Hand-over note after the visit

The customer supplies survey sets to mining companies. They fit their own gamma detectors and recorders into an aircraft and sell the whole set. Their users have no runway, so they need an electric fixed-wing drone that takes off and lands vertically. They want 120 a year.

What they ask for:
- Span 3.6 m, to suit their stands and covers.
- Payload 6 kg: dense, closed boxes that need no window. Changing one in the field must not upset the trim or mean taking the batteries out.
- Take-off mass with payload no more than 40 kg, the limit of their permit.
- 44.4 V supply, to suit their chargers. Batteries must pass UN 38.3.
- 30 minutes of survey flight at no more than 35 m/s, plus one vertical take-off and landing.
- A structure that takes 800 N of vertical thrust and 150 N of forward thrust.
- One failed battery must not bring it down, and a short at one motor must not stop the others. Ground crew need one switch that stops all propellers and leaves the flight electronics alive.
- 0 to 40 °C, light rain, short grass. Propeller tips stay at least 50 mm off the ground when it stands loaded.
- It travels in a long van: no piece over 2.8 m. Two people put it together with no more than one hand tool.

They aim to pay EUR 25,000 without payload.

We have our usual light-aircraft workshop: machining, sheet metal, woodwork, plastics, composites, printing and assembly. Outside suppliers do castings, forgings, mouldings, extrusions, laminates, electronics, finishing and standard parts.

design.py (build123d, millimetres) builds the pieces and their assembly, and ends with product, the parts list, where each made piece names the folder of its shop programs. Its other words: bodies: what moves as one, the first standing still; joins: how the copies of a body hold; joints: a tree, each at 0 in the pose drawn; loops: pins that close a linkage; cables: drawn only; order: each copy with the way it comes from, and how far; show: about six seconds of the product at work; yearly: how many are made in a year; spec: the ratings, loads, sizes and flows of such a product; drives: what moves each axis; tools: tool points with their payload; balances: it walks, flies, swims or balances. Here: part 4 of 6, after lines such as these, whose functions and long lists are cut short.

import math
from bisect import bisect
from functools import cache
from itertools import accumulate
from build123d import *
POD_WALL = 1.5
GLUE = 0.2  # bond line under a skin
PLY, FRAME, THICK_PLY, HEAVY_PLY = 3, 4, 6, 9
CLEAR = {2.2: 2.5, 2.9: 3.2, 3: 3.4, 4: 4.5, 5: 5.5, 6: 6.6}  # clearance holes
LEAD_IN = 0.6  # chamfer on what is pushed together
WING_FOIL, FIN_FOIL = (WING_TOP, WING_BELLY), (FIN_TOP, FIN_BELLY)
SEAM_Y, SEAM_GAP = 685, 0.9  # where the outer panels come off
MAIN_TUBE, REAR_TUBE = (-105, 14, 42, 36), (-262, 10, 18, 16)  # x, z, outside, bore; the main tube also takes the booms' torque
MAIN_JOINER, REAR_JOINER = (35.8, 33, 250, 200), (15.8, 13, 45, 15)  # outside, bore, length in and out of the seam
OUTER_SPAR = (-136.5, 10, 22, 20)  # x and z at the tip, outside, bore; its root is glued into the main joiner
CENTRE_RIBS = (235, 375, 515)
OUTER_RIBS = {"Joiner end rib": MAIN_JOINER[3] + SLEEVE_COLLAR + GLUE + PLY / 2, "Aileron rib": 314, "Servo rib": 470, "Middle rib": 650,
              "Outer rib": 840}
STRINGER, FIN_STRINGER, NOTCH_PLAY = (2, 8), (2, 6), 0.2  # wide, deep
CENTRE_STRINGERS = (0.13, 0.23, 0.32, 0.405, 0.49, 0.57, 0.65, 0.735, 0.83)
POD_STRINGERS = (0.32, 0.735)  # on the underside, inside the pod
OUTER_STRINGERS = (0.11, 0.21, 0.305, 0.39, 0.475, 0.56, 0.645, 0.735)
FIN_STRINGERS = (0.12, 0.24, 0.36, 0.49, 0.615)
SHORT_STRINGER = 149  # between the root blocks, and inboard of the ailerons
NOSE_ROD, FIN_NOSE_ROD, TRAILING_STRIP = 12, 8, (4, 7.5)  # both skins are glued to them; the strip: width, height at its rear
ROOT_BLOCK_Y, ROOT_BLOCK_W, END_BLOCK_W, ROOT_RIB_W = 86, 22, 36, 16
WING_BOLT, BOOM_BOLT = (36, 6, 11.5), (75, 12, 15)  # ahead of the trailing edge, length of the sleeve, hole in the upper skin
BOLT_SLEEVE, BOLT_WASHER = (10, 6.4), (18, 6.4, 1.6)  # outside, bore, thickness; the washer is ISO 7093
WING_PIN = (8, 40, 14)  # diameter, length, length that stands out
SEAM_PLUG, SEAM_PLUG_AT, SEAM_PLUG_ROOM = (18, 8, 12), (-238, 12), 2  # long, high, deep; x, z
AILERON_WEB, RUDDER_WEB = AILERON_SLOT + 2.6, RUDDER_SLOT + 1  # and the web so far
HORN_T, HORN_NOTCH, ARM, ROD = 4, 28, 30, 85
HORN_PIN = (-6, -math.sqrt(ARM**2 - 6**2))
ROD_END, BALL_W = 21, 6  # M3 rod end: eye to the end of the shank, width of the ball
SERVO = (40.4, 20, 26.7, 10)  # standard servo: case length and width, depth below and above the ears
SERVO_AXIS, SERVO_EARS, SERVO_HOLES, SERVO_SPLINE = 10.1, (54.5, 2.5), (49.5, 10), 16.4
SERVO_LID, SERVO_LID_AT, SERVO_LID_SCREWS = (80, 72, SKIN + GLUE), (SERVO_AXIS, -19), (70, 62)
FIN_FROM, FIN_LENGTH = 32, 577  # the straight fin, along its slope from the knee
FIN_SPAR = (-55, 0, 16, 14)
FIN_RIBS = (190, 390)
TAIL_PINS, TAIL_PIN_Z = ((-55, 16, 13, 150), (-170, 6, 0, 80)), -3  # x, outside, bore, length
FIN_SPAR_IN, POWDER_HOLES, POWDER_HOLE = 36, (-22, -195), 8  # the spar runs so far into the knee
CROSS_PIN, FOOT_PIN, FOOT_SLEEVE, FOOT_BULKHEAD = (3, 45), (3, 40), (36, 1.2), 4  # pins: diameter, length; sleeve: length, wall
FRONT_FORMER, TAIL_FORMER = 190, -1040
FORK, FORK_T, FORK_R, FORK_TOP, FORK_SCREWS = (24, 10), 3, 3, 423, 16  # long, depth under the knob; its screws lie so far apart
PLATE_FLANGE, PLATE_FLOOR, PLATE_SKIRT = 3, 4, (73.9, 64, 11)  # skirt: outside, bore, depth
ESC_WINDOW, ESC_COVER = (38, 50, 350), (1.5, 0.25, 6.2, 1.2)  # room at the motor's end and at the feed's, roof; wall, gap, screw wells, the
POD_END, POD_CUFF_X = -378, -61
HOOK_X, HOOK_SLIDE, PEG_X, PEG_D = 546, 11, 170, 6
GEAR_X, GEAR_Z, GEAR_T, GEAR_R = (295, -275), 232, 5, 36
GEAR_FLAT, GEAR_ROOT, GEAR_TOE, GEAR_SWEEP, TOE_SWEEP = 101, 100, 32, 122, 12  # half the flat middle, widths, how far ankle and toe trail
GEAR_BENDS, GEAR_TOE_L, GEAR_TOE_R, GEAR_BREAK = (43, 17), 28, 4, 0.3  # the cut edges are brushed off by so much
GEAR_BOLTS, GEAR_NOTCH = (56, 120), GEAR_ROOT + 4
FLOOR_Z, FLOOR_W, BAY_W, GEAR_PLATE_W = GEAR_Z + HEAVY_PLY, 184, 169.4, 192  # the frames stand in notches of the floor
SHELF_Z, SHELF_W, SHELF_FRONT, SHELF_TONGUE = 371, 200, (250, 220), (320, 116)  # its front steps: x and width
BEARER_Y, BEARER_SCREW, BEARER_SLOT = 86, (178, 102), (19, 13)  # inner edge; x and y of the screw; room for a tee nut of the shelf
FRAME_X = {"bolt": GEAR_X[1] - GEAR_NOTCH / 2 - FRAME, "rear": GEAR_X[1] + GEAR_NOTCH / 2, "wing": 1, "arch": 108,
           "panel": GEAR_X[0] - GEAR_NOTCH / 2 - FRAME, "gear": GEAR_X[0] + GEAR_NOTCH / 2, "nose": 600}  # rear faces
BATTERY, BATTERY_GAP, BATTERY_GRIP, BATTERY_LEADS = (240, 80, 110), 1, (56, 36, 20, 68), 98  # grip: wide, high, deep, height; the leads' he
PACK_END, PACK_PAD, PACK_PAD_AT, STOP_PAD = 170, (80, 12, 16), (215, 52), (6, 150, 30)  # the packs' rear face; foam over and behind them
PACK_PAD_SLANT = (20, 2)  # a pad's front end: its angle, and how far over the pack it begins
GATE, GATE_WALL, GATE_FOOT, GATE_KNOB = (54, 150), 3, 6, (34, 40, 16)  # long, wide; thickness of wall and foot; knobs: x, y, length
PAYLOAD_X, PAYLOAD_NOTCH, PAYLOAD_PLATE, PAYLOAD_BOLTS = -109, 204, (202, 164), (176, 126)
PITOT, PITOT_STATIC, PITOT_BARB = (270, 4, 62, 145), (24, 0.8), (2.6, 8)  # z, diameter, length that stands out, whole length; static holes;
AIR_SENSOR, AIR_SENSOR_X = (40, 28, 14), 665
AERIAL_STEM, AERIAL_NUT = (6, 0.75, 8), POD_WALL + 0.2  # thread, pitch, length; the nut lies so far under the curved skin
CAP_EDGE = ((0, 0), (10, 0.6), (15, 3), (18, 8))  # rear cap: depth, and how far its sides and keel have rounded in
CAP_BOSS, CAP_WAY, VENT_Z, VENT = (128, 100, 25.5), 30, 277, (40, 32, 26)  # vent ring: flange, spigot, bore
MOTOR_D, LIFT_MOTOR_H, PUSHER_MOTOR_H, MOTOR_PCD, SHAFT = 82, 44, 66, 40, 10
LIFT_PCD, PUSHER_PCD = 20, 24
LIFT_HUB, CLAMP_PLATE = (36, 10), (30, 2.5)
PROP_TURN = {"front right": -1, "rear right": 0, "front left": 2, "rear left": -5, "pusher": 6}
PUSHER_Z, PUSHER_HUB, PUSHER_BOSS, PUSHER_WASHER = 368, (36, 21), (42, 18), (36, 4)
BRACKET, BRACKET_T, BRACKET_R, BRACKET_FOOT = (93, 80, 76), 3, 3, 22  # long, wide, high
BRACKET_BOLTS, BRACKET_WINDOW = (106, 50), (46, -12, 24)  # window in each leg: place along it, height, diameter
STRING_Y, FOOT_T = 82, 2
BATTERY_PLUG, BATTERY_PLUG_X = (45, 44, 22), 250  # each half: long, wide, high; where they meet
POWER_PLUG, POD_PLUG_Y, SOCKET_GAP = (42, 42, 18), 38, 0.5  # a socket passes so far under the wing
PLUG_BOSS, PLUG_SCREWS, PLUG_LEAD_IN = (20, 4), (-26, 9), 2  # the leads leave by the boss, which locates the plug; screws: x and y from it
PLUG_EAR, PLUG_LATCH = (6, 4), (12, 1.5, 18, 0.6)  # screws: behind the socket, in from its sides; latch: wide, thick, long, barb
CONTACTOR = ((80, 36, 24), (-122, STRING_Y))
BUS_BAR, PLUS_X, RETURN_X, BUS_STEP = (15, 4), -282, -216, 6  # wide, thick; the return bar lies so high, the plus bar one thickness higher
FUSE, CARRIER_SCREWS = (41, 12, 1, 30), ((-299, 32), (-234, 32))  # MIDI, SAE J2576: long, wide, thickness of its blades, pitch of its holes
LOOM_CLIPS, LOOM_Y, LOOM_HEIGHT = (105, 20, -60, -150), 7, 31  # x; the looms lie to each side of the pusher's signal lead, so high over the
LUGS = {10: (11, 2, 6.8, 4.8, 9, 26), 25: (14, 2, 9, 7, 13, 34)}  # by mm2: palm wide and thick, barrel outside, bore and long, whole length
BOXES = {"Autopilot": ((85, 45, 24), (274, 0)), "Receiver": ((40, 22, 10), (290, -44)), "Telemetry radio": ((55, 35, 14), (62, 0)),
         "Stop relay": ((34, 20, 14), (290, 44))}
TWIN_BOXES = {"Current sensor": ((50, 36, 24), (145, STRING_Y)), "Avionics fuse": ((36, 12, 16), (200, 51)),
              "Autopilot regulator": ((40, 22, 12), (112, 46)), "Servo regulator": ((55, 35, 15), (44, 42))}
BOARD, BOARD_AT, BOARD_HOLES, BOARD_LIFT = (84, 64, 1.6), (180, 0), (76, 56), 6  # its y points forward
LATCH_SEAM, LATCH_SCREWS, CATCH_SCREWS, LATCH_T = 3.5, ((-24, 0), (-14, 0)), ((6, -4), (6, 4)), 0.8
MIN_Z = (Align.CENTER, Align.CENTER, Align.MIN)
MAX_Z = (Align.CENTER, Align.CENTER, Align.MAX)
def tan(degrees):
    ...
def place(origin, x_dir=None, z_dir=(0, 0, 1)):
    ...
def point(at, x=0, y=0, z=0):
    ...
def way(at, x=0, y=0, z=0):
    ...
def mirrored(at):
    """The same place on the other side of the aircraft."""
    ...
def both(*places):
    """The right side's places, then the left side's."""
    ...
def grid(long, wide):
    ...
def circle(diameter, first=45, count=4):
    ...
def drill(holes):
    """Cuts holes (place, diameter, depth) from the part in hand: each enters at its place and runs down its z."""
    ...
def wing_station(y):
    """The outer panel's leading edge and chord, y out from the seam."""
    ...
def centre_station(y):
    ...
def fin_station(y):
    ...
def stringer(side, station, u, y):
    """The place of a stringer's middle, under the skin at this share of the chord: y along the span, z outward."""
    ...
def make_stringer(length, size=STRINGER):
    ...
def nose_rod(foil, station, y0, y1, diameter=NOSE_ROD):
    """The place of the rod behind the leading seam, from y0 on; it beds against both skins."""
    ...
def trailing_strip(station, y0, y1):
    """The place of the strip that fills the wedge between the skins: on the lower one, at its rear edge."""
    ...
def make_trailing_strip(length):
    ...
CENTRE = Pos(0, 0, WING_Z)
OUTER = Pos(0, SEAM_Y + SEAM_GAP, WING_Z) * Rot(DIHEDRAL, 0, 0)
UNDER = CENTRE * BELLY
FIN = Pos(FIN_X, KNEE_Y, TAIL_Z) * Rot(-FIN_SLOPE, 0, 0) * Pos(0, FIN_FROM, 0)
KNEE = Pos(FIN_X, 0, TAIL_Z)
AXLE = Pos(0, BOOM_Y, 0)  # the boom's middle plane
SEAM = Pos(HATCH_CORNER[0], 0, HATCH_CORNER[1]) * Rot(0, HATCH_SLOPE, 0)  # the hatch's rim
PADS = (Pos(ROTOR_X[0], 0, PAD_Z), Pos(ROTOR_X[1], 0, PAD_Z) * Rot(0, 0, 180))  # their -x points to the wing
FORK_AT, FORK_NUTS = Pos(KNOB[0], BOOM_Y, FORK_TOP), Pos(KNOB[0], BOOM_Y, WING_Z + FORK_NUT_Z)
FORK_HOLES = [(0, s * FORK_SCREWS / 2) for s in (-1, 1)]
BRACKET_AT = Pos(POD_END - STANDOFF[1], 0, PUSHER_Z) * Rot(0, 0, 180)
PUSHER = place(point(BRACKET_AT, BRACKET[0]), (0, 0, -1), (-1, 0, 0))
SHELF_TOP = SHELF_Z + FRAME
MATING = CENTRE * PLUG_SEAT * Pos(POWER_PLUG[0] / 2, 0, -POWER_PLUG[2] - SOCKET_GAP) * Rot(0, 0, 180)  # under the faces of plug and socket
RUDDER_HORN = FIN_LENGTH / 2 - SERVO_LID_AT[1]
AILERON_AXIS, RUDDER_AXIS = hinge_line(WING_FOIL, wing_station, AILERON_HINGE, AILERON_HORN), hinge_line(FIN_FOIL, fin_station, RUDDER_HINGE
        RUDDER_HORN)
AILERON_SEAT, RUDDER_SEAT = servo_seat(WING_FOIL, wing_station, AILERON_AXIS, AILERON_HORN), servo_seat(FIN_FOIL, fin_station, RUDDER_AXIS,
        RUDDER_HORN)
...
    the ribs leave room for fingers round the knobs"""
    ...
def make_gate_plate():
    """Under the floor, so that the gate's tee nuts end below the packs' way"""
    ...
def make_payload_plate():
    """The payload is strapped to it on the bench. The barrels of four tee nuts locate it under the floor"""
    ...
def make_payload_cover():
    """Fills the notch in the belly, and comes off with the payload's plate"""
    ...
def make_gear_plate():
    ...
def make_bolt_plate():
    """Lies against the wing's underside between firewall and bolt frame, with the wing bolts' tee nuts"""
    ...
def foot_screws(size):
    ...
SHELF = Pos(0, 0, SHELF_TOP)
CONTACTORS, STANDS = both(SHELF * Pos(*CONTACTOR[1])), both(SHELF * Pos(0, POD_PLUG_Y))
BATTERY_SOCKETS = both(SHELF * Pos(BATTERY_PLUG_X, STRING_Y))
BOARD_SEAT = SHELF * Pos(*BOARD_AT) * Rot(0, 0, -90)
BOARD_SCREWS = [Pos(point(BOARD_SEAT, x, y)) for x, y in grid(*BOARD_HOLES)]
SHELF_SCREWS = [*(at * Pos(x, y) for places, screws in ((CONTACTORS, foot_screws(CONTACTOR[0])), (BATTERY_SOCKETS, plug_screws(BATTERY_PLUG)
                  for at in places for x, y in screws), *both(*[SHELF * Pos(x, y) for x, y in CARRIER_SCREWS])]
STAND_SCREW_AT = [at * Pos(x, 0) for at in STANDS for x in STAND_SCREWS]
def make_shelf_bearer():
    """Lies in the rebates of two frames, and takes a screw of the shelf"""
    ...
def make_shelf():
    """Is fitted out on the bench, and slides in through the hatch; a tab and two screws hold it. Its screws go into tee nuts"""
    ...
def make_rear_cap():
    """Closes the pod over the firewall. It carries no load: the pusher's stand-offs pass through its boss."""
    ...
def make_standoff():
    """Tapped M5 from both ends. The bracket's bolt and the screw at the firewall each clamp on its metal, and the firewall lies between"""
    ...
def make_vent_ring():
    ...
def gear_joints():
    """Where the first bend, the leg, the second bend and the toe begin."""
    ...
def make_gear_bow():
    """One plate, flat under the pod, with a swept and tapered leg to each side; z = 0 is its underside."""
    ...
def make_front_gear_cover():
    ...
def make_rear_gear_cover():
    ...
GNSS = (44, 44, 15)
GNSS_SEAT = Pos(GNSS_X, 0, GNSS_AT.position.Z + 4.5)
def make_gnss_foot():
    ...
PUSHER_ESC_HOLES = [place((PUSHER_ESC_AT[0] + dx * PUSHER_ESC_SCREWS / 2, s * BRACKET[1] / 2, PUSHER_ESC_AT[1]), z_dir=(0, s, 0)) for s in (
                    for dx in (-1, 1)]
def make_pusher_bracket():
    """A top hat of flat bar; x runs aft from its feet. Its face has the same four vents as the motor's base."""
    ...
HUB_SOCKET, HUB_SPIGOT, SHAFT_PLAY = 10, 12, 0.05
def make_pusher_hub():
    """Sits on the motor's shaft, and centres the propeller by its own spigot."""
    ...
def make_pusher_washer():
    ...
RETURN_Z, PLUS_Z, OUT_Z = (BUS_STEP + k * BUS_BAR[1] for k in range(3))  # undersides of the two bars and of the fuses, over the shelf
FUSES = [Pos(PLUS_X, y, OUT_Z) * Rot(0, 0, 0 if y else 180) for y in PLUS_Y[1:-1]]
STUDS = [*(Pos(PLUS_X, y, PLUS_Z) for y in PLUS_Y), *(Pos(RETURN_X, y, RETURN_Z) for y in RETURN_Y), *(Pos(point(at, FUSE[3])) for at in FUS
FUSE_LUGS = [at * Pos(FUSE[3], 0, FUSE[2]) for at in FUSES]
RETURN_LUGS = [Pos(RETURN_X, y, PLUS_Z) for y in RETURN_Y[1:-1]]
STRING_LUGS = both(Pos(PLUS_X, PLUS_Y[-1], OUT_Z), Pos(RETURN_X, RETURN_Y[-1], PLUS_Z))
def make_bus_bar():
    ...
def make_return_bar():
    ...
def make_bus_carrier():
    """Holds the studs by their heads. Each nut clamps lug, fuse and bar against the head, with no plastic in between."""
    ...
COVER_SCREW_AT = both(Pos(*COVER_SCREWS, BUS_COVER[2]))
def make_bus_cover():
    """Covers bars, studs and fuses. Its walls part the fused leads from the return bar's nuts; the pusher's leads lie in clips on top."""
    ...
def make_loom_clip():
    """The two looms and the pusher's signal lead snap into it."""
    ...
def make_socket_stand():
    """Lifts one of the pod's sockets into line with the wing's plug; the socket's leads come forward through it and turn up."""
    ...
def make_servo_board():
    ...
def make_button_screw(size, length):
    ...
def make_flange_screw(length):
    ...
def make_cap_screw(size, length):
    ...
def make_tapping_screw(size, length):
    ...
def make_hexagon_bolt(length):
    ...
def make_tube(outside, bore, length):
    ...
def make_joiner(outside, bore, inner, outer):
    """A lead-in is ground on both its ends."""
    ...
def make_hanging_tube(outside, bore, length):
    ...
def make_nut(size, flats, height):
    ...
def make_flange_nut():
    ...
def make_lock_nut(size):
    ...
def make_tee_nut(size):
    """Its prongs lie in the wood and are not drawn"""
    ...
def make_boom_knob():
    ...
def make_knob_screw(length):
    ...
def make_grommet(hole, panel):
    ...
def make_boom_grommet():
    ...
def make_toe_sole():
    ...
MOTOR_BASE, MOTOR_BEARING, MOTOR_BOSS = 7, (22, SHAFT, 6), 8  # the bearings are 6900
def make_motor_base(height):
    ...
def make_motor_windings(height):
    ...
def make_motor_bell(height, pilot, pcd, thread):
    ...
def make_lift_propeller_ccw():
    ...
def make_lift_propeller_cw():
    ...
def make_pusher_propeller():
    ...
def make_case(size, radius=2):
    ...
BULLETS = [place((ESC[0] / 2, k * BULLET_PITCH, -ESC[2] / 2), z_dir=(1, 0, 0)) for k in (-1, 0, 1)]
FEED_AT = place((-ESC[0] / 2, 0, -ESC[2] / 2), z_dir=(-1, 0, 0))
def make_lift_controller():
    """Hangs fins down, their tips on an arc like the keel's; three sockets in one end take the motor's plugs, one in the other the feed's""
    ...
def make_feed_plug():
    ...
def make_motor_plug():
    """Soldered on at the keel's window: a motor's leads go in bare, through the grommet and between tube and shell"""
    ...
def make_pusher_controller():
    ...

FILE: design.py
def make_servo_case():
    long, wide, down, up = SERVO
    with BuildPart() as case:
        with Locations((SERVO_AXIS - long / 2, 0, -down)):
            Box(long, wide, down + up, align=MIN_Z)
        with BuildSketch():
            with Locations((SERVO_AXIS - long / 2, 0)):
                RectangleRounded(SERVO_EARS[0], wide, 1.6)
            with Locations(*SERVO_EAR_HOLES):
                Circle(2.2, mode=Mode.SUBTRACT)
        extrude(amount=SERVO_EARS[1])
        Cylinder(6.5, up + 1.6, align=MIN_Z)
        with Locations((0, 0, up - 2)):
            Cylinder(3, 4, align=MIN_Z, mode=Mode.SUBTRACT)
    return case.part


def make_servo_arm():
    """The splined output with its clamped metal arm."""
    with BuildPart() as arm:
        with BuildSketch(Plane.XY.offset(SERVO_SPLINE)):
            Circle(5)
            with Locations((ARM / 2, 0)):
                SlotCenterToCenter(ARM, 7)
            with Locations((ARM, 0)):
                Circle(3.1 / 2, mode=Mode.SUBTRACT)
        extrude(amount=-HORN_T)
        with Locations((0, 0, SERVO[3] - 1.95)):
            Cylinder(2.95, SERVO_SPLINE - SERVO[3], align=MIN_Z)
    return arm.part


def make_rod_end():
    with BuildPart() as body:
        Cylinder(6, 4.5, rotation=(90, 0, 0))
        with Locations((0, 0, -ROD_END)):
            Cone(3.25, 2.2, ROD_END - 4.5, align=MIN_Z)
        with BuildSketch(Plane.XY.offset(-ROD_END)):
            RegularPolygon(3.5, 6, major_radius=False)
        extrude(amount=3)
        with Locations((0, 0, -ROD_END)):
            Cylinder(1.5, 10, align=MIN_Z, mode=Mode.SUBTRACT)
        Sphere(4, mode=Mode.SUBTRACT)
    return body.part


def make_rod_end_ball():
    with BuildPart() as ball:
        Sphere(3.97)
        Box(10, BALL_W, 10, mode=Mode.INTERSECT)
        Cylinder(1.5, BALL_W, rotation=(90, 0, 0), mode=Mode.SUBTRACT)
    return ball.part


def keyed(long, wide):
    """A plug's nose, with one corner cut off."""
    x, y = long / 2, wide / 2
    return (-x, -y), (x, -y), (x, y - 2), (x - 2, y), (-x, y)


def make_seam_connector(plug):
    """The socket stands on z = 0 and opens downward; the plug hangs under it"""
    long, high, deep = SEAM_PLUG
    with BuildPart() as body:
        with BuildSketch():
            RectangleRounded(long, high, 1)
        extrude(amount=-deep if plug else deep)
        with BuildSketch():
            Polygon(*keyed(long - 3 + 0.03 * plug, high - 3 + 0.03 * plug), align=None)
        extrude(amount=deep * 0.6 - 0.3 * plug, mode=Mode.ADD if plug else Mode.SUBTRACT)
        if plug:
            chamfer(body.edges().group_by(Axis.Z)[-1], LEAD_IN)
    return body.part


PLUG_WALL, PLUG_NOSE = 2.5, 16


def make_socket(size, latched=True):
    """Lies behind x = 0 on a foot with two screws; its mouth opens forward, under a notch for a cable plug's latch"""
    (long, wide, high), (latch, _, reach, barb) = size, PLUG_LATCH
    with BuildPart() as socket:
        with BuildSketch(Plane.YZ):
            with Locations((0, high / 2)):
                RectangleRounded(wide, high, 2)
        extrude(amount=-long)
        with BuildSketch():
            Rectangle(long + sum(PLUG_EAR), wide, align=(Align.MAX, Align.CENTER))
            with Locations(*plug_screws(size)):
                Circle(CLEAR[3] / 2, mode=Mode.SUBTRACT)
        extrude(amount=FOOT_T)
        with BuildSketch(Plane.YZ):
            with Locations((0, high / 2)):
                Polygon(*keyed(wide - 2 * PLUG_WALL, high - 2 * PLUG_WALL), align=None)
        extrude(amount=-PLUG_NOSE - 0.5, mode=Mode.SUBTRACT)
        if latched:
            with Locations((-reach / 2 + 0.1, 0, high)):
                Box(5, latch + 1, 2 * (barb + 0.2), align=(Align.MAX, Align.CENTER, Align.CENTER), mode=Mode.SUBTRACT)
    return socket.part


def make_plug(size):
    (long, wide, high), (latch, thick, reach, barb) = size, PLUG_LATCH
    hook, under = -reach / 2, high + 0.1
    with BuildPart() as plug:
        with BuildSketch(Plane.YZ):
            with Locations((0, high / 2)):
                Polygon(*keyed(wide - 2 * PLUG_WALL - 0.2, high - 2 * PLUG_WALL - 0.2), align=None)
        extrude(amount=-PLUG_NOSE)
        chamfer(plug.edges().group_by(Axis.X)[0], LEAD_IN)
        with BuildSketch(Plane.YZ):
            with Locations((0, high / 2)):
                RectangleRounded(wide, high, 2)
        extrude(amount=long)
        with BuildSketch(Plane.XZ):
            Polygon((6 - hook, high), (6 - hook, under + thick), (hook - 4, under + thick), (hook - 4, under), (hook - 1, high - barb),
                    (hook, high - barb), (hook, under), (-hook, under), (-hook, high), align=None)
        extrude(amount=latch / 2, both=True)
    return plug.part


def make_wing_plug():
    """Hangs under the wing on a boss and two screws. Its tapered nose finds the socket, and its leads leave upward"""
    (long, wide, high), top = POWER_PLUG, POWER_PLUG[2] + SOCKET_GAP
    with BuildPart() as plug:
        with BuildSketch(Plane.YZ):
            with Locations((0, high / 2)):
                Polygon(*keyed(wide - 2 * PLUG_WALL - 0.2, high - 2 * PLUG_WALL - 0.2), align=None)
        extrude(amount=-PLUG_NOSE)
        chamfer(plug.edges().group_by(Axis.X)[0], PLUG_LEAD_IN)
        with BuildSketch(Plane.YZ):
            RectangleRounded(wide, top, 2, align=(Align.CENTER, Align.MIN))
        extrude(amount=long)
        with Locations((long / 2, 0, top)):
            Cylinder(PLUG_BOSS[0] / 2, PLUG_BOSS[1], align=MIN_Z)
        chamfer(plug.edges().group_by(Axis.Z)[-1], LEAD_IN)
        with BuildSketch(Plane.XY.offset(top)):
            with Locations((long / 2 - PLUG_SCREWS[0], 0)):
                RectangleRounded(12, 2 * PLUG_SCREWS[1] + 10, 1)
                with Locations((0, -PLUG_SCREWS[1]), (0, PLUG_SCREWS[1])):
                    Circle(CLEAR[2.9] / 2, mode=Mode.SUBTRACT)
        extrude(amount=-FOOT_T)
    return plug.part


def make_battery():
    """48 cells lie across it in five staggered rows; fingers hook behind the bar in its front face"""
    long, (wide, tall, deep, high) = BATTERY[0], BATTERY_GRIP
    with BuildPart() as pack:
        add(make_case(BATTERY, 4))
        with BuildSketch(Plane.YZ.offset(long / 2)):
            with Locations((0, high)):
                RectangleRounded(wide, tall, 8)
        extrude(amount=-deep, mode=Mode.SUBTRACT)
        with Locations((long / 2, 0, high + tall / 2)):
            Box(4, wide + 2, tall / 3, align=(Align.MAX, Align.CENTER, Align.MAX))
    return pack.part


def make_block(size):
    with BuildPart() as block:
        Box(*size, align=MIN_Z)
    return block.part


def make_pack_pad():
    """Holds a pack's rear end down, close to the shelf's screws; the pack slides in under its slanted end"""
    (long, wide, high), (slant, rise) = PACK_PAD, PACK_PAD_SLANT
    with BuildPart() as pad:
        with BuildSketch(Plane.XZ):
            Polygon((-long / 2, 0), (long / 2 - rise / tan(slant), 0), (long / 2, rise), (long / 2, high), (-long / 2, high), align=None)
        extrude(amount=wide / 2, both=True)
    return pad.part


def make_contactor():
    size = CONTACTOR[0]
    with BuildPart() as block:
        add(make_case(size))
        with BuildSketch():
            SlotOverall(size[0] + 20, 12)
            with Locations(*foot_screws(size)):
                Circle(CLEAR[3] / 2, mode=Mode.SUBTRACT)
        extrude(amount=FOOT_T)
    return block.part


def make_fuse():
    long, wide, thick, pitch = FUSE
    with BuildPart() as fuse:
        with BuildSketch():
            with Locations((pitch / 2, 0)):
                RectangleRounded(long, wide, 2)
            with Locations((0, 0), (pitch, 0)):
                Circle(CLEAR[6] / 2, mode=Mode.SUBTRACT)
        extrude(amount=thick)
        with Locations((pitch / 2, 0, thick / 2)):
            Box(pitch - BUS_BAR[0] - 2, wide, 8)
    return fuse.part


def make_ring_lug(section):
    wide, thick, outside, bore, barrel, whole = LUGS[section]
    neck = whole - wide / 2 - barrel
    with BuildPart() as lug:
        with BuildSketch():
            Circle(wide / 2)
            Polygon((0, -wide / 2), (neck - 3, -wide / 2), (neck + 1, -2), (neck + 1, 2), (neck - 3, wide / 2), (0, wide / 2), align=None)
            Circle(CLEAR[6] / 2 - 0.1, mode=Mode.SUBTRACT)
        extrude(amount=thick)
        with Locations(Pos(neck, 0, outside / 2 + 0.1) * Rot(0, 90, 0)):
            Cylinder(outside / 2, barrel, align=MIN_Z)
            with Locations((0, 0, 1.5)):
                Cylinder(bore / 2, barrel, align=MIN_Z, mode=Mode.SUBTRACT)
    return lug.part


STATIC_BARB = Pos(0, 0, 12) * Rot(140, 0, 0)


def make_pitot_tube():
    """Two tubes, one in the other: the inner one is open at the tip, the outer one at a ring of holes. Each has a barb for its hose"""
    (_, diameter, _, length), (behind, hole), (barb, reach) = PITOT, PITOT_STATIC, PITOT_BARB
    with BuildPart() as probe:
        Cylinder(diameter / 2, length, align=MIN_Z)
        fillet(probe.edges().sort_by(Axis.Z)[-1], 1.2)
        Cylinder(barb / 2, reach, align=MAX_Z)
        with Locations(STATIC_BARB):
            Cylinder(barb / 2, reach + 4, align=MIN_Z)
        Hole(0.6)
        add(Pos(0, 0, 3) * make_tube(diameter - 1, 2, length - behind - 2), mode=Mode.SUBTRACT)
        drill([(STATIC_BARB * Pos(0, 0, reach + 4), 1, reach + 1.7),
               *((Rot(0, 0, 90 * k) * Pos(diameter / 2, 0, length - behind) * Rot(0, 90, 0), hole, 0.8) for k in range(4))])
    return probe.part


SWITCH_SEAT, SWITCH_BUSH = POD_WALL + 0.15, 4.5


def make_stop_switch():
    with BuildPart() as switch:
        with Locations((0, 0, -SWITCH_SEAT)):
            Box(13, 12, 10, align=MAX_Z)
            Cylinder(3, SWITCH_SEAT + SWITCH_BUSH, align=MIN_Z)
            with Locations(*[(x, y, -10) for x, y in grid(9, 5)]):
                Box(1, 2, 5, align=MAX_Z)
        Cone(1.3, 1.6, 14.5, align=MIN_Z)
    return switch.part


def aerial(diameter, height, foot, lean=0):
    """A rubber aerial whose foot (diameter, height) stands on the skin; its threaded stem passes through, and takes a nut inside."""
    with BuildPart() as body:
        with Locations(Pos(0, 0, foot[1] / 2) * Rot(lean, 0, 0)):
            Cylinder(diameter / 2, height - foot[1] / 2, align=MIN_Z)
        fillet(body.edges().sort_by(Axis.Z)[-1], diameter / 8)
        with Locations((0, 0, 0.05)):
            Cylinder(foot[0] / 2, foot[1], align=MIN_Z)
            Cylinder(AERIAL_STEM[0] / 2, AERIAL_STEM[2], align=MAX_Z)
    return body.part


def make_stub_aerial():
    return aerial(22, 58, (26, 14))


def make_whip_aerial():
    """It leans on its foot, so that it hangs plumb."""
    down = way(WHIPS[0].inverse(), z=-1)
    return aerial(8, 88, (16, 3), math.degrees(math.atan2(-down.Y, down.Z)))


# ---------------------------------------------------------------- Where every copy stands; the right side's come first

def each(places, *inner):
    return [at * part for at in places for part in inner]


def spots(points, z=0):
    return [Pos(x, y, z) for x, y in points]


def along_y(x, z, y):
    """A tube's place: it starts at y and runs to the left."""
    return Pos(x, y, z) * Rot(-90, 0, 0)


FLIP = Rot(180, 0, 0)
AFT = Rot(0, -90, 0)
BOOM_PADS = each([AXLE], *PADS)
MOTORS = both(*each(BOOM_PADS, Pos(0, 0, PLATE_FLANGE)))
ROTORS = [Pos(at.position) * Rot(0, 0, turn) for at, turn in zip(MOTORS, PROP_TURN.values())]
LIFT_HUBS = each(ROTORS, Pos(0, 0, LIFT_MOTOR_H))
PUSHER_ROTOR = PUSHER * Rot(0, 0, 90 - PROP_TURN["pusher"])
PUSHER_SEAT = PUSHER_ROTOR * Pos(0, 0, PUSHER_MOTOR_H + PUSHER_HUB[1])
BOOMS = both(AXLE)
CONTROLLERS = each(BOOMS, *ESC_AT)
HINGES, SEATS = (OUTER * AILERON_AXIS, FIN * RUDDER_AXIS), (OUTER * AILERON_SEAT, FIN * RUDDER_SEAT)
SERVOS = each(SEATS, SERVO_IN_SEAT)
HORN_EYES = each(HINGES, Pos(HORN_PIN[0], 0, HORN_PIN[1]))
ARMS = [place(servo.position, eye.position - hinge.position, way(servo, z=1)) for servo, eye, hinge in zip(SERVOS, HORN_EYES, HINGES)]
EYES = [place(at, way(hinge, x=1), way(hinge, y=1)) for hinge, eye, arm in zip(HINGES, HORN_EYES, ARMS)
        for at in (eye.position, point(arm, ARM, 0, SERVO_SPLINE - HORN_T / 2))]
ROD_ENDS = [place(point(eye, z=(HORN_T + BALL_W) / 2), way(eye, z=1).cross(out := eye.position - EYES[k ^ 1].position), out)
            for k, eye in enumerate(EYES)]
PUSH_ROD = 60
WING_LATCH_AT, TAIL_LATCH_AT = both(*each([CENTRE], *WING_LATCHES)), each([KNEE], *TAIL_LATCHES)
LATCHES = [*WING_LATCH_AT, *TAIL_LATCH_AT, *both(HATCH_LATCH)]
CATCHES = [*both(*each([OUTER], *WING_CATCHES)), *TAIL_LATCH_AT, *both(HATCH_LATCH)]
SEAM_SOCKET = CENTRE * Pos(SEAM_PLUG_AT[0], SEAM_Y, SEAM_PLUG_AT[1]) * Rot(90, 0, 0)
SOCKETS = [Pos(0, y) * MATING for y in PLUG_YS]
PACKS, GATE_AT = both(Pos(PACK_END + BATTERY[0] / 2, PACK_Y, FLOOR_TOP)), Pos(GATE_X, 0, FLOOR_TOP)
PALM = Pos(0, 0, LUGS[10][1])
BOLT_SEATS = Pos(0, 0, BOLT_WASHER[2])
BOWS = [Pos(x, 0, GEAR_Z - GEAR_T) for x in GEAR_X]
TOES = each(BOWS, gear_joints()[-1] * Pos(1.5 - TOE_SWEEP, GEAR_TOE_L))
GEAR_HOLES = each([Pos(x, 0, GEAR_Z) for x in GEAR_X], *spots(grid(*GEAR_BOLTS)))
JOINER_AT = [CENTRE * along_y(*tube[:2], SEAM_Y - joiner[2]) for tube, joiner in ((MAIN_TUBE, MAIN_JOINER), (REAR_TUBE, REAR_JOINER))]
FIN_MIDDLE = FIN * Pos(0, FIN_LENGTH / 2)
PEG_L = 10


def bearing_places(motors, height):
    return each(motors, Pos(0, 0, 0.5), Pos(0, 0, height - MOTOR_BOSS - 1 - MOTOR_BEARING[2]))


def stringers(at, station, y0, y1, top=(), belly=(), foil=WING_FOIL):
    return [at * stringer(side, station, u, (y0 + y1) / 2) for side, shares in zip(foil, (top, belly)) for u in shares]


OUTER_TO, SHORT_TO, FIN_TO = OUTER_FROM + OUTER_L, OUTER_FROM + SHORT_STRINGER, (FIN_LENGTH + FIN_STRINGER_L) / 2
FIN_START = FIN_TO - FIN_STRINGER_L


def handed(name, *places):
    return {f"{name} right": [*map(mirrored, places)], f"{name} left": list(places)}


AT = {
    # Pod
    "Floor": [Pos(0, 0, FLOOR_Z)], "Firewall": [Pos(POD_END, 0)], **{f"{name.capitalize()} frame": [Pos(x, 0)] for name, x in FRAME_X.items()},
    "Gear plate": [Pos(x, 0, GEAR_Z) for x in GEAR_X], "Bolt plate": [UNDER], "Shelf": [Pos(0, 0, SHELF_Z)], "Sill": [SEAM],
    "Shelf bearer": [Pos(0, 0, SHELF_Z - THICK_PLY / 2) * turn for turn in (FLIP, Pos())], "Bearer screw": both(Pos(*BEARER_SCREW, SHELF_TOP)),
    "Bearer nut": both(Pos(*BEARER_SCREW, SHELF_Z - THICK_PLY) * FLIP), "Pitot block": [PITOT_BLOCK],
    **handed("Pod half", Pos()), "Rear cap": [Pos(POD_END, 0)], "Vent ring": [Pos(POD_END - CAP_EDGE[-1][0], 0, VENT_Z) * AFT],
    "Cap grommet": [Pos(POD_END - CAP_BOSS[2], 0, PUSHER_Z) * AFT], **{name: [Pos()] for name in POD_STRIPS},
    "Hatch": [SEAM], "Hatch rim": [SEAM], "Hatch hook": [SEAM * Pos(HOOK_X, 0)], "Hatch peg": each([SEAM], *spots(PEGS, PLY - PEG_L)),
    "Latch pad": both(HATCH_LATCH * Pos(sum(x for x, _ in LATCH_SCREWS) / 2, 0, -POD_WALL - GLUE)),
    "Catch pad": both(HATCH_LATCH * Pos(CATCH_SCREWS[0][0], 0, -POD_WALL - 0.7)),
    "Gear bow": BOWS, "Toe sole": [*(mirrored(at) * Rot(0, 0, 180) for at in TOES), *TOES], "Front gear cover": [Pos()], "Rear gear cover": [Pos()],
    "Gear bolt": each(GEAR_HOLES, Pos(0, 0, -GEAR_T) * FLIP), "Gear nut": each(GEAR_HOLES, Pos(0, 0, HEAVY_PLY)),
    "Stand-off": [Pos(POD_END, y, z) * AFT for y, z in BRACKET_HOLES],
    "Stand-off screw": [place((POD_END + THICK_PLY, y, z), z_dir=(1, 0, 0)) for y, z in BRACKET_HOLES],
    "Payload plate": [Pos(PAYLOAD_X, 0, PAYLOAD_Z)], "Payload cover": [Pos()], "Payload nut": spots(PAYLOAD_HOLES, FLOOR_TOP),
    "Payload screw": each(spots(PAYLOAD_HOLES, PAYLOAD_Z), FLIP),
    "Wing nut": [UNDER * Pos(WING_BOLT[0], s * ROOT_BLOCK_Y, -HEAVY_PLY) * FLIP for s in (-1, 1)],
    # Power and avionics
    "Battery": PACKS, "Battery rail": both(Pos(0, RAIL_Y, FLOOR_TOP)), "Battery stop": [Pos(STOP_X, 0, FLOOR_TOP)],
    "Stop pad": [Pos(PACK_END - STOP_PAD[0] / 2, 0, FLOOR_TOP + 3)], "Battery gate": [GATE_AT], "Gate plate": [GATE_AT * Pos(0, 0, -FRAME)],
    "Gate nut": each([GATE_AT], *each(spots(GATE_KNOBS, -FRAME - THICK_PLY), FLIP)), "Gate knob": each([GATE_AT], *spots(GATE_KNOBS, GATE_FOOT)),
    "Pack pad": both(Pos(*PACK_PAD_AT, SHELF_Z - PACK_PAD[2])), "Battery socket": BATTERY_SOCKETS, "Battery plug": BATTERY_SOCKETS,

    "Bus carrier": [SHELF], "Bus stud": each(each([SHELF], *STUDS), FLIP), "Bus bar": [SHELF * Pos(PLUS_X, 0, PLUS_Z)],
    "Return bar": [SHELF * Pos(RETURN_X, 0, RETURN_Z)], "Fuse": each([SHELF], *FUSES),
    "Ring lug": each([SHELF], *FUSE_LUGS, *RETURN_LUGS), "String lug": each([SHELF], *STRING_LUGS),
    "Bus nut": each([SHELF], *each(FUSE_LUGS + RETURN_LUGS + STRING_LUGS, PALM), *each(FUSES, Pos(0, 0, FUSE[2]))),
    "Contactor": CONTACTORS, "Shelf screw": each(SHELF_SCREWS, Pos(0, 0, FOOT_T)),
    **{name: [SHELF * Pos(*at)] for name, (_, at) in BOXES.items()}, **{name: both(SHELF * Pos(*at)) for name, (_, at) in TWIN_BOXES.items()},
    "Servo board": [BOARD_SEAT * Pos(0, 0, BOARD_LIFT)], "Board spacer": BOARD_SCREWS,
    "Board screw": each(BOARD_SCREWS, Pos(0, 0, BOARD_LIFT + BOARD[2])),
    "Shelf nut": each(SHELF_SCREWS + STAND_SCREW_AT + BOARD_SCREWS, Pos(0, 0, -FRAME) * FLIP), "Airspeed sensor": [Pos(AIR_SENSOR_X, 0, FLOOR_TOP)],
    "Bus cover": [SHELF], "Cover screw": each([SHELF], *COVER_SCREW_AT), "Loom clip": [SHELF * Pos(x, 0) for x in LOOM_CLIPS],
    "Socket stand": STANDS, "Stand screw": each(STAND_SCREW_AT, Pos(0, 0, FOOT_T)), "Socket screw": each([Pos(0, y) for y in PLUG_YS], *SOCKET_SCREWS),
    "Power socket": SOCKETS, "Power plug": SOCKETS, "Plug screw": each(each([CENTRE], *plug_screw_places(PLUG_YS)), Pos(0, 0, FOOT_T)),
    "Stop switch": [SWITCH_AT], "Switch nut": [SWITCH_AT],
    "GNSS foot": [Pos()], "GNSS receiver": [GNSS_SEAT], "Stub aerial": [STUB_AT], "Whip aerial": WHIPS,
    "Aerial nut": each([STUB_AT, *WHIPS], Pos(0, 0, -AERIAL_NUT) * FLIP),
    "Pitot tube": [PITOT_AT * Pos(0, 0, PITOT[2] - PITOT[3])],
    # Pusher
    "Pusher bracket": [BRACKET_AT], "Bracket bolt": [BRACKET_AT * Pos(BRACKET_T, y, z) * Rot(0, 90, 0) for y, z in grid(*BRACKET_BOLTS)],
    "Pusher controller": [BRACKET_AT], "Controller screw": each([BRACKET_AT], *PUSHER_ESC_HOLES),
    "Pusher motor base": [PUSHER], "Pusher motor windings": [PUSHER], "Pusher motor bearing": bearing_places([PUSHER], PUSHER_MOTOR_H),
    "Pusher motor bell": [PUSHER_ROTOR],
    "Pusher motor screw": each(each([PUSHER], *spots(circle(MOTOR_PCD), -BRACKET_T)), FLIP), "Pusher hub": [PUSHER_ROTOR * Pos(0, 0, PUSHER_MOTOR_H)],
    "Pusher propeller": [PUSHER_SEAT], "Pusher washer": [PUSHER_SEAT * Pos(0, 0, PUSHER_BOSS[1])],
    "Pusher screw": each([PUSHER_SEAT], *spots(circle(PUSHER_PCD), PUSHER_BOSS[1] + PUSHER_WASHER[1])),
    # Centre wing
    "Centre top skin": [CENTRE], "Centre belly skin": [CENTRE], "Main tube": [CENTRE * along_y(*MAIN_TUBE[:2], -SEAM_Y)],
    "Rear tube": [CENTRE * along_y(*REAR_TUBE[:2], -SEAM_Y)],
    "Centre rib": both(*[CENTRE * Pos(0, y) for y in CENTRE_RIBS]), "Root block": both(CENTRE * Pos(0, ROOT_BLOCK_Y)), **handed("End block", CENTRE),
    "Centre stringer": both(*stringers(CENTRE, centre_station, BAY_FROM, BAY_FROM + BAY_L, CENTRE_STRINGERS, CENTRE_STRINGERS)),
    "Middle stringer": stringers(CENTRE, centre_station, 0, 0, CENTRE_STRINGERS, POD_STRINGERS), "Plug block": [CENTRE],
    "Centre nose rod": both(CENTRE * nose_rod(WING_FOIL, centre_station, BAY_FROM, BAY_FROM + BAY_L)),
    "Trailing strip": both(CENTRE * trailing_strip(centre_station, BAY_FROM, BAY_FROM + BAY_L)),
    "Short trailing strip": [*both(OUTER * trailing_strip(wing_station, OUTER_FROM, SHORT_TO)), CENTRE * trailing_strip(centre_station, -1, 1)],
    "Wing pin": each(each([CENTRE], *WING_PINS), Pos(0, 0, -WING_PIN[1])), "Wing bolt": each(each([CENTRE], *WING_BOLTS), BOLT_SEATS),
    "Wing bolt sleeve": each([CENTRE], *WING_BOLTS), "Boom bolt sleeve": each([CENTRE], *BOOM_BOLTS),
    "Bolt washer": each([CENTRE], *WING_BOLTS, *BOOM_BOLTS), "Seam socket": both(SEAM_SOCKET), "Seam plug": both(SEAM_SOCKET),
    # Outer wings
    **{name: places for part in ("Outer top skin", "Outer belly skin", "Root rib", "Wing tip") for name, places in handed(part, OUTER).items()},
    **{name: both(OUTER * Pos(0, y)) for name, y in OUTER_RIBS.items()},
    "Outer spar": both(OUTER * place((spar_at(1)[0], 1, spar_at(1)[1]), z_dir=SPAR_WAY)), "Spar sleeve": both(OUTER * SLEEVE),
    "Main joiner": both(JOINER_AT[0]), "Rear joiner": both(JOINER_AT[1]),
    "Outer nose rod": both(OUTER * nose_rod(WING_FOIL, wing_station, OUTER_FROM, OUTER_TO)),
    "Outer stringer": both(*stringers(OUTER, wing_station, OUTER_FROM, OUTER_TO, OUTER_STRINGERS, sorted({*OUTER_STRINGERS} - {*SERVO_STRINGERS}))),
    "Inner servo stringer": both(*stringers(OUTER, wing_station, OUTER_FROM, SERVO_GAP[0], belly=SERVO_STRINGERS)),
    "Outer servo stringer": both(*stringers(OUTER, wing_station, SERVO_GAP[1], OUTER_TO, belly=SERVO_STRINGERS)),
    "Short stringer": both(*stringers(OUTER, wing_station, OUTER_FROM, SHORT_TO, CENTRE_STRINGERS[-1:], CENTRE_STRINGERS[-1:])),
    **handed("Aileron web", OUTER * web_place(AILERON_AXIS, AILERON_WEB)), **handed("Aileron", HINGES[0]),
    "Aileron hinge": both(HINGES[0] * Pos(0, sum(AILERON_SPAN) / 2)),
    # Booms
    **{name: BOOMS for name in ("Boom tube", "Saddle", "Joint block", "Joint ring", "Cradle", "Tail cradle", "Socket cradle")},
    **{name: BOOMS for strips in BOOM_STRIPS for name in strips}, "Foot pin": each(BOOMS, cross_pin(FOOT_PIN_X, FOOT_PIN) * Pos(0, 0, -FOOT_PIN[1])),
    **{name: places for part in ("Front boom inner half", "Front boom outer half", "Fin foot") for name, places in handed(part, AXLE).items()},
    "Tail boom half right": BOOMS, "Tail boom half left": BOOMS,
    "Front former": each(BOOMS, Pos(FRONT_FORMER, 0)), "Tail former": each(BOOMS, Pos(TAIL_FORMER, 0)),
    "Cross pin": each(BOOMS, *[cross_pin(x) * Pos(0, 0, -CROSS_PIN[1]) for x in CROSS_PINS]),
    "Joint screw": both(*each([AXLE], *both(*JOINT_SCREW_AT))), "Boom bolt": each(each([CENTRE], *BOOM_BOLTS), BOLT_SEATS),
    "Nut bar": each(BOOMS, NUT_BAR_AT),
    "Knob screw": both(AXLE * KNOB_SEAT * Pos(0, 0, FORK_T)), "Knob sleeve": both(AXLE * KNOB_SEAT), "Boom fork": both(FORK_AT),
    "Fork screw": both(*each(each([FORK_AT], *spots(FORK_HOLES, -FORK_T)), FLIP)), "Fork nut": both(*each([FORK_NUTS], *spots(FORK_HOLES))),
    "Controller cover": CONTROLLERS, "Keel screw": each(each(CONTROLLERS, *COVER_HOLD_AT), Pos(0, 0, ESC_COVER[3])),
    "Grommet": each(BOOMS, *GROMMETS), "Feed plug": each(CONTROLLERS, FEED_AT),
    "Lift controller": CONTROLLERS, "Cradle screw": each(CONTROLLERS, *ESC_SCREW_AT), "Motor plug": each(CONTROLLERS, *BULLETS),
    # Lift rotors
    "Motor post": both(*BOOM_PADS), "Motor plate": both(*BOOM_PADS), "Pad screw": both(*each(BOOM_PADS, *POST_SCREW_AT)),
    "Lift motor base": MOTORS, "Lift motor windings": MOTORS, "Lift motor bearing": bearing_places(MOTORS, LIFT_MOTOR_H), "Lift motor bell": ROTORS,
    "Lift motor screw": each(each(MOTORS, *spots(circle(MOTOR_PCD), -PLATE_FLOOR)), FLIP), "Lift propeller CCW": LIFT_HUBS[::3],
    "Lift propeller CW": LIFT_HUBS[1:3],
    "Clamp plate": each(LIFT_HUBS, Pos(0, 0, LIFT_HUB[1])),
    "Propeller screw": each(LIFT_HUBS, *spots(circle(LIFT_PCD), LIFT_HUB[1] + CLAMP_PLATE[1])),
    # Tail
    "Fin outer skin": both(FIN_MIDDLE), "Fin inner skin": both(FIN_MIDDLE), "Fin rib": both(*[FIN * Pos(0, y) for y in FIN_RIBS]),
    "Fin spar": both(FIN * along_y(*FIN_SPAR[:2], -FIN_SPAR_IN)),
    "Fin nose rod": both(FIN * nose_rod(FIN_FOIL, fin_station, FIN_START, FIN_TO, FIN_NOSE_ROD)),
    "Fin stringer": both(*stringers(FIN, fin_station, FIN_START, FIN_TO, FIN_STRINGERS, FIN_STRINGERS[:2], FIN_FOIL)),
    "Short fin stringer": both(*(at for y in (FIN_START, FIN_TO - FIN_SHORT_L)
                                 for at in stringers(FIN, fin_station, y, y + FIN_SHORT_L, belly=FIN_STRINGERS[2:], foil=FIN_FOIL))),
    "Fin web": both(FIN * web_place(RUDDER_AXIS, RUDDER_WEB) * Pos(0, FIN_LENGTH / 2 - RUDDER_HORN)), **handed("Knee", KNEE),
    **{name: [KNEE * along_y(x, TAIL_PIN_Z, -length / 2)] for name, (x, _, _, length) in zip(("Front tail pin", "Rear tail pin"), TAIL_PINS)},
    **handed("Ruddervator", HINGES[1]), "Ruddervator hinge": both(HINGES[1] * Pos(0, sum(RUDDER_SPAN) / 2)),
    # Servos and linkages: aileron, then ruddervator
    "Servo frame": both(*each(SEATS, Pos(*SERVO_LID_AT, SERVO_LID[2]))), **handed("Servo lid", *SEATS), "Servo case": both(*SERVOS),
    "Servo arm": both(*ARMS),
    "Lid screw": both(*each(each(SEATS, Pos(*SERVO_LID_AT) * FLIP), *spots(grid(*SERVO_LID_SCREWS)))),
    "Servo screw": both(*each(SERVOS, *spots(SERVO_EAR_HOLES, SERVO_EARS[1]))),
    "Horn": both(*HINGES), "Rod end": both(*ROD_ENDS), "Rod end ball": both(*ROD_ENDS),
    "Push rod": both(*each(ROD_ENDS[::2], Pos(0, 0, (PUSH_ROD - ROD) / 2))),
    "Jam nut": both(*each(ROD_ENDS, Pos(0, 0, -ROD_END) * FLIP)), "Link screw": both(*each(EYES, Pos(0, 0, HORN_T / 2 + BALL_W))),
    "Link nut": both(*each(EYES, Pos(0, 0, -HORN_T / 2) * FLIP)),
    # Latches: wings, tail, hatch
    "Latch": LATCHES, "Catch": CATCHES, "Latch screw": each(LATCHES, *spots(LATCH_SCREWS, LATCH_T)),
    "Catch screw": each(CATCHES, *spots(CATCH_SCREWS, LATCH_T)),
}


def copies(name, piece):
    return [at * piece for at in AT[name]]


if __name__ == "__main__":
    assembly = Compound(children=[
        *copies("Floor", make_floor()),  # Floor
        *copies("Firewall", make_firewall()),  # Firewall
        *copies("Bolt frame", make_bolt_frame()),  # Bolt frame
        *copies("Rear frame", make_rear_frame()),  # Rear frame
        *copies("Wing frame", make_wing_frame()),  # Wing frame
        *copies("Arch frame", make_arch_frame()),  # Arch frame
        *copies("Panel frame", make_panel_frame()),  # Panel frame
        *copies("Gear frame", make_gear_frame()),  # Gear frame
        *copies("Nose frame", make_nose_frame()),  # Nose frame
        *copies("Gear plate", make_gear_plate()),  # Gear plate
        *copies("Bolt plate", make_bolt_plate()),  # Bolt plate
        *copies("Shelf", make_shelf()),  # Shelf
        *copies("Shelf bearer", make_shelf_bearer()),  # Shelf bearer
        *copies("Bearer nut", make_tee_nut(3)),  # Bearer nut
        *copies("Bearer screw", make_button_screw(3, 12)),  # Bearer screw
        *copies("Sill", make_sill()),  # Sill
        *copies("Pitot block", make_pitot_block()),  # Pitot block
        *copies("Pod half right", make_pod_half_right()),  # Pod half right
        *copies("Pod half left", make_pod_half_left()),  # Pod half left
        *copies("Pod crown strip", make_pod_strip("Pod crown strip")),  # Pod crown strip
        *copies("Pod keel strip", make_pod_strip("Pod keel strip")),  # Pod keel strip
        *copies("Pod nose strip", make_pod_strip("Pod nose strip")),  # Pod nose strip
        *copies("Rear cap", make_rear_cap()),  # Rear cap
        *copies("Vent ring", make_vent_ring()),  # Vent ring
        *copies("Cap grommet", make_grommet(CAP_WAY, POD_WALL)),  # Cap grommet
        *copies("Hatch", make_hatch()),  # Hatch
        *copies("Hatch rim", make_hatch_rim()),  # Hatch rim
        *copies("Hatch hook", make_hatch_hook()),  # Hatch hook
        *copies("Hatch peg", make_tube(PEG_D, 0, PEG_L)),  # Hatch peg
        *copies("Latch pad", make_latch_pad()),  # Latch pad
        *copies("Catch pad", make_catch_pad()),  # Catch pad
        *copies("Gear bow", make_gear_bow()),  # Gear bow
        *copies("Toe sole", make_toe_sole()),  # Toe sole
        *copies("Front gear cover", make_front_gear_cover()),  # Front gear cover
        *copies("Rear gear cover", make_rear_gear_cover()),  # Rear gear cover
        *copies("Gear bolt", make_button_screw(5, 16)),  # Gear bolt
        *copies("Gear nut", make_tee_nut(5)),  # Gear nut
        *copies("Stand-off", make_standoff()),  # Stand-off
        *copies("Stand-off screw", make_flange_screw(12)),  # Stand-off screw
        *copies("Payload plate", make_payload_plate()),  # Payload plate
        *copies("Payload cover", make_payload_cover()),  # Payload cover
        *copies("Payload nut", make_tee_nut(5)),  # Payload nut
        *copies("Payload screw", make_flange_screw(12)),  # Payload screw
        *copies("Wing nut", make_tee_nut(6)),  # Wing nut
        *copies("Battery", make_battery()),  # Battery
        *copies("Battery rail", make_battery_rail()),  # Battery rail
        *copies("Battery stop", make_battery_stop()),  # Battery stop
        *copies("Stop pad", make_block(STOP_PAD)),  # Stop pad
        *copies("Battery gate", make_battery_gate()),  # Battery gate
        *copies("Gate plate", make_gate_plate()),  # Gate plate
        *copies("Gate nut", make_tee_nut(6)),  # Gate nut
        *copies("Gate knob", make_knob_screw(GATE_KNOB[2])),  # Gate knob
        *copies("Pack pad", make_pack_pad()),  # Pack pad
        *copies("Battery socket", make_socket(BATTERY_PLUG)),  # Battery socket
        *copies("Battery plug", make_plug(BATTERY_PLUG)),  # Battery plug
        *copies("Bus carrier", make_bus_carrier()),  # Bus carrier
        *copies("Bus cover", make_bus_cover()),  # Bus cover
        *copies("Cover screw", make_tapping_screw(2.9, 9.5)),  # Cover screw
        *copies("Loom clip", make_loom_clip()),  # Loom clip
        *copies("Socket stand", make_socket_stand()),  # Socket stand
        *copies("Stand screw", make_button_screw(3, 8)),  # Stand screw
        *copies("Bus bar", make_bus_bar()),  # Bus bar
        *copies("Return bar", make_return_bar()),  # Return bar
        *copies("Bus stud", make_hexagon_bolt(16)),  # Bus stud
        *copies("Ring lug", make_ring_lug(10)),  # Ring lug
        *copies("String lug", make_ring_lug(25)),  # String lug
        *copies("Bus nut", make_flange_nut()),  # Bus nut
        *copies("Contactor", make_contactor()),  # Contactor
        *copies("Fuse", make_fuse()),  # Fuse
        *copies("Shelf screw", make_button_screw(3, 8)),  # Shelf screw
        *copies("Current sensor", make_case(TWIN_BOXES["Current sensor"][0])),  # Current sensor
        *copies("Servo regulator", make_case(TWIN_BOXES["Servo regulator"][0])),  # Servo regulator
        *copies("Autopilot regulator", make_case(TWIN_BOXES["Autopilot regulator"][0])),  # Autopilot regulator
        *copies("Autopilot", make_case(BOXES["Autopilot"][0])),  # Autopilot
        *copies("Receiver", make_case(BOXES["Receiver"][0])),  # Receiver
        *copies("Stop relay", make_case(BOXES["Stop relay"][0])),  # Stop relay
        *copies("Airspeed sensor", make_case(AIR_SENSOR)),  # Airspeed sensor
        *copies("Telemetry radio", make_case(BOXES["Telemetry radio"][0])),  # Telemetry radio
        *copies("Avionics fuse", make_case(TWIN_BOXES["Avionics fuse"][0])),  # Avionics fuse
        *copies("Servo board", make_servo_board()),  # Servo board
        *copies("Board spacer", make_tube(6, 3.2, BOARD_LIFT)),  # Board spacer
        *copies("Board screw", make_button_screw(3, 12)),  # Board screw
        *copies("Shelf nut", make_tee_nut(3)),  # Shelf nut
        *copies("Stop switch", make_stop_switch()),  # Stop switch
        *copies("Switch nut", make_nut(6, 10, 3.2)),  # Switch nut
        *copies("GNSS foot", make_gnss_foot()),  # GNSS foot
        *copies("GNSS receiver", make_case(GNSS, 6)),  # GNSS receiver
        *copies("Stub aerial", make_stub_aerial()),  # Stub aerial
        *copies("Whip aerial", make_whip_aerial()),  # Whip aerial
        *copies("Aerial nut", make_nut(6, 10, 3.2)),  # Aerial nut
        *copies("Pitot tube", make_pitot_tube()),  # Pitot tube
        *copies("Pusher bracket", make_pusher_bracket()),  # Pusher bracket
        *copies("Bracket bolt", make_cap_screw(5, 12)),  # Bracket bolt
        *copies("Pusher controller", make_pusher_controller()),  # Pusher controller
        *copies("Controller screw", make_button_screw(3, 8)),  # Controller screw
        *copies("Pusher motor base", make_motor_base(PUSHER_MOTOR_H)),  # Pusher motor base
        *copies("Pusher motor windings", make_motor_windings(PUSHER_MOTOR_H)),  # Pusher motor windings
        *copies("Pusher motor bearing", make_tube(*MOTOR_BEARING)),  # Pusher motor bearing
        *copies("Pusher motor bell", make_motor_bell(PUSHER_MOTOR_H, (SHAFT, HUB_SOCKET - 1), PUSHER_PCD, 4)),  # Pusher motor bell
        *copies("Pusher motor screw", make_cap_screw(4, 10)),  # Pusher motor screw
        *copies("Pusher hub", make_pusher_hub()),  # Pusher hub
        *copies("Pusher propeller", make_pusher_propeller()),  # Pusher propeller
        *copies("Pusher washer", make_pusher_washer()),  # Pusher washer
        *copies("Pusher screw", make_cap_screw(4, 50)),  # Pusher screw
        *copies("Centre top skin", make_centre_top_skin()),  # Centre top skin
        *copies("Centre belly skin", make_centre_belly_skin()),  # Centre belly skin
        *copies("Main tube", make_tube(*MAIN_TUBE[2:], 2 * SEAM_Y)),  # Main tube
        *copies("Rear tube", make_tube(*REAR_TUBE[2:], 2 * SEAM_Y)),  # Rear tube
        *copies("Centre rib", make_centre_rib()),  # Centre rib
        *copies("Root block", make_root_block()),  # Root block
        *copies("End block right", make_end_block_right()),  # End block right
        *copies("End block left", make_end_block_left()),  # End block left
        *copies("Centre stringer", make_stringer(BAY_L)),  # Centre stringer
        *copies("Middle stringer", make_stringer(SHORT_STRINGER)),  # Middle stringer
        *copies("Plug block", make_plug_block()),  # Plug block
        *copies("Centre nose rod", make_tube(NOSE_ROD, 0, BAY_L)),  # Centre nose rod
        *copies("Trailing strip", make_trailing_strip(BAY_L)),  # Trailing strip
        *copies("Short trailing strip", make_trailing_strip(SHORT_STRINGER)),  # Short trailing strip
        *copies("Wing pin", make_tube(WING_PIN[0], 0, WING_PIN[1])),  # Wing pin
        *copies("Wing bolt", make_button_screw(6, 20)),  # Wing bolt
        *copies("Wing bolt sleeve", make_hanging_tube(*BOLT_SLEEVE, WING_BOLT[1])),  # Wing bolt sleeve
        *copies("Boom bolt sleeve", make_hanging_tube(*BOLT_SLEEVE, BOOM_BOLT[1])),  # Boom bolt sleeve
        *copies("Bolt washer", make_tube(*BOLT_WASHER)),  # Bolt washer
        *copies("Power socket", make_socket(POWER_PLUG, latched=False)),  # Power socket
        *copies("Power plug", make_wing_plug()),  # Power plug
        *copies("Plug screw", make_tapping_screw(2.9, 9.5)),  # Plug screw

        *copies("Seam socket", make_seam_connector(False)),  # Seam socket
        *copies("Seam plug", make_seam_connector(True)),  # Seam plug
        *copies("Outer top skin right", make_outer_top_skin_right()),  # Outer top skin right
        *copies("Outer top skin left", make_outer_top_skin_left()),  # Outer top skin left
        *copies("Outer belly skin right", make_outer_belly_skin_right()),  # Outer belly skin right
        *copies("Outer belly skin left", make_outer_belly_skin_left()),  # Outer belly skin left
        *copies("Root rib right", make_root_rib_right()),  # Root rib right
        *copies("Root rib left", make_root_rib_left()),  # Root rib left
        *copies("Wing tip right", make_wing_tip_right()),  # Wing tip right
        *copies("Wing tip left", make_wing_tip_left()),  # Wing tip left
        *copies("Joiner end rib", make_joiner_end_rib()),  # Joiner end rib
        *copies("Aileron rib", make_aileron_rib()),  # Aileron rib
        *copies("Servo rib", make_servo_rib()),  # Servo rib
        *copies("Middle rib", make_middle_rib()),  # Middle rib
        *copies("Outer rib", make_outer_rib()),  # Outer rib
        *copies("Outer spar", make_tube(*OUTER_SPAR[2:], SPAR_L)),  # Outer spar
        *copies("Spar sleeve", make_spar_sleeve()),  # Spar sleeve
        *copies("Main joiner", make_joiner(*MAIN_JOINER)),  # Main joiner
        *copies("Rear joiner", make_joiner(*REAR_JOINER)),  # Rear joiner
        *copies("Outer nose rod", make_tube(NOSE_ROD, 0, OUTER_L)),  # Outer nose rod
        *copies("Outer stringer", make_stringer(OUTER_L)),  # Outer stringer
        *copies("Inner servo stringer", make_stringer(SERVO_GAP[0] - OUTER_FROM)),  # Inner servo stringer
        *copies("Outer servo stringer", make_stringer(OUTER_TO - SERVO_GAP[1])),  # Outer servo stringer
        *copies("Short stringer", make_stringer(SHORT_STRINGER)),  # Short stringer
        *copies("Aileron web right", make_aileron_web_right()),  # Aileron web right
        *copies("Aileron web left", make_aileron_web_left()),  # Aileron web left
        *copies("Aileron right", make_aileron_right()),  # Aileron right
        *copies("Aileron left", make_aileron_left()),  # Aileron left
        *copies("Aileron hinge", make_aileron_hinge()),  # Aileron hinge
        *copies("Boom tube", make_boom_tube()),  # Boom tube
        *copies("Cross pin", make_tube(CROSS_PIN[0], 0, CROSS_PIN[1])),  # Cross pin
        *copies("Foot pin", make_tube(FOOT_PIN[0], 0, FOOT_PIN[1])),  # Foot pin
        *copies("Socket cradle", make_socket_cradle()),  # Socket cradle
        *copies("Saddle", make_saddle()),  # Saddle
        *copies("Joint block", make_joint_block()),  # Joint block
        *copies("Joint ring", make_joint_ring()),  # Joint ring
        *copies("Front boom inner half right", make_front_boom_inner_half_right()),  # Front boom inner half right
        *copies("Front boom inner half left", make_front_boom_inner_half_left()),  # Front boom inner half left
        *copies("Front boom outer half right", make_front_boom_outer_half_right()),  # Front boom outer half right
        *copies("Front boom outer half left", make_front_boom_outer_half_left()),  # Front boom outer half left
        *copies("Tail boom half right", make_tail_boom_half_right()),  # Tail boom half right
        *copies("Tail boom half left", make_tail_boom_half_left()),  # Tail boom half left
        *copies("Front crown strip", make_boom_strip("Front crown strip")),  # Front crown strip
        *copies("Front keel strip", make_boom_strip("Front keel strip")),  # Front keel strip
        *copies("Pad keel strip", make_boom_strip("Pad keel strip")),  # Pad keel strip
        *copies("Joint crown strip", make_boom_strip("Joint crown strip")),  # Joint crown strip
        *copies("Joint keel strip", make_boom_strip("Joint keel strip")),  # Joint keel strip
        *copies("Tail crown strip", make_boom_strip("Tail crown strip")),  # Tail crown strip
        *copies("Tail keel strip", make_boom_strip("Tail keel strip")),  # Tail keel strip
        *copies("Fin foot right", make_fin_foot_right()),  # Fin foot right
        *copies("Fin foot left", make_fin_foot_left()),  # Fin foot left
        *copies("Front former", make_front_former()),  # Front former
        *copies("Tail former", make_tail_former()),  # Tail former
        *copies("Joint screw", make_tapping_screw(2.9, 6.5)),  # Joint screw
        *copies("Boom bolt", make_button_screw(6, 30)),  # Boom bolt
        *copies("Nut bar", make_nut_bar()),  # Nut bar
        *copies("Knob screw", make_boom_knob()),  # Knob screw
        *copies("Knob sleeve", make_knob_sleeve()),  # Knob sleeve
        *copies("Boom fork", make_boom_fork()),  # Boom fork
        *copies("Fork screw", make_button_screw(4, 16)),  # Fork screw
        *copies("Fork nut", make_lock_nut(4)),  # Fork nut
        *copies("Grommet", make_boom_grommet()),  # Grommet
        *copies("Socket screw", make_tapping_screw(2.9, 9.5)),  # Socket screw
        *copies("Cradle", make_cradle()),  # Cradle
        *copies("Tail cradle", make_tail_cradle()),  # Tail cradle
        *copies("Lift controller", make_lift_controller()),  # Lift controller
        *copies("Cradle screw", make_tapping_screw(2.9, 16)),  # Cradle screw
        *copies("Controller cover", make_controller_cover()),  # Controller cover
        *copies("Keel screw", make_tapping_screw(2.9, 16)),  # Keel screw
        *copies("Motor plug", make_motor_plug()),  # Motor plug
        *copies("Feed plug", make_feed_plug()),  # Feed plug
        *copies("Motor post", make_motor_post()),  # Motor post
        *copies("Motor plate", make_motor_plate()),  # Motor plate
        *copies("Pad screw", make_button_screw(4, 10)),  # Pad screw
        *copies("Lift motor base", make_motor_base(LIFT_MOTOR_H)),  # Lift motor base
        *copies("Lift motor windings", make_motor_windings(LIFT_MOTOR_H)),  # Lift motor windings
        *copies("Lift motor bearing", make_tube(*MOTOR_BEARING)),  # Lift motor bearing
        *copies("Lift motor bell", make_motor_bell(LIFT_MOTOR_H, (5.95, LIFT_HUB[1] + 2), LIFT_PCD, 3)),  # Lift motor bell
        *copies("Lift motor screw", make_cap_screw(4, 10)),  # Lift motor screw
        *copies("Lift propeller CCW", make_lift_propeller_ccw()),  # Lift propeller CCW
        *copies("Lift propeller CW", make_lift_propeller_cw()),  # Lift propeller CW
        *copies("Clamp plate", make_clamp_plate()),  # Clamp plate
        *copies("Propeller screw", make_button_screw(3, 20)),  # Propeller screw
        *copies("Fin outer skin", make_fin_outer_skin()),  # Fin outer skin
        *copies("Fin inner skin", make_fin_inner_skin()),  # Fin inner skin
        *copies("Fin rib", make_fin_rib()),  # Fin rib
        *copies("Fin spar", make_tube(*FIN_SPAR[2:], FIN_LENGTH + FIN_SPAR_IN)),  # Fin spar
        *copies("Fin nose rod", make_tube(FIN_NOSE_ROD, 0, FIN_STRINGER_L)),  # Fin nose rod
        *copies("Fin stringer", make_stringer(FIN_STRINGER_L, FIN_STRINGER)),  # Fin stringer
        *copies("Short fin stringer", make_stringer(FIN_SHORT_L, FIN_STRINGER)),  # Short fin stringer
        *copies("Fin web", make_fin_web()),  # Fin web
        *copies("Knee right", make_knee_right()),  # Knee right
        *copies("Knee left", make_knee_left()),  # Knee left
        *copies("Front tail pin", make_joiner(*TAIL_PINS[0][1:], 0)),  # Front tail pin
        *copies("Rear tail pin", make_joiner(*TAIL_PINS[1][1:], 0)),  # Rear tail pin
        *copies("Ruddervator right", make_ruddervator_right()),  # Ruddervator right
        *copies("Ruddervator left", make_ruddervator_left()),  # Ruddervator left
        *copies("Ruddervator hinge", make_ruddervator_hinge()),  # Ruddervator hinge
        *copies("Servo frame", make_servo_frame()),  # Servo frame
        *copies("Servo lid right", make_servo_lid_right()),  # Servo lid right
        *copies("Servo lid left", make_servo_lid_left()),  # Servo lid left
        *copies("Servo case", make_servo_case()),  # Servo case
        *copies("Servo arm", make_servo_arm()),  # Servo arm
        *copies("Lid screw", make_tapping_screw(2.2, 9.5)),  # Lid screw
        *copies("Servo screw", make_tapping_screw(2.9, 9.5)),  # Servo screw
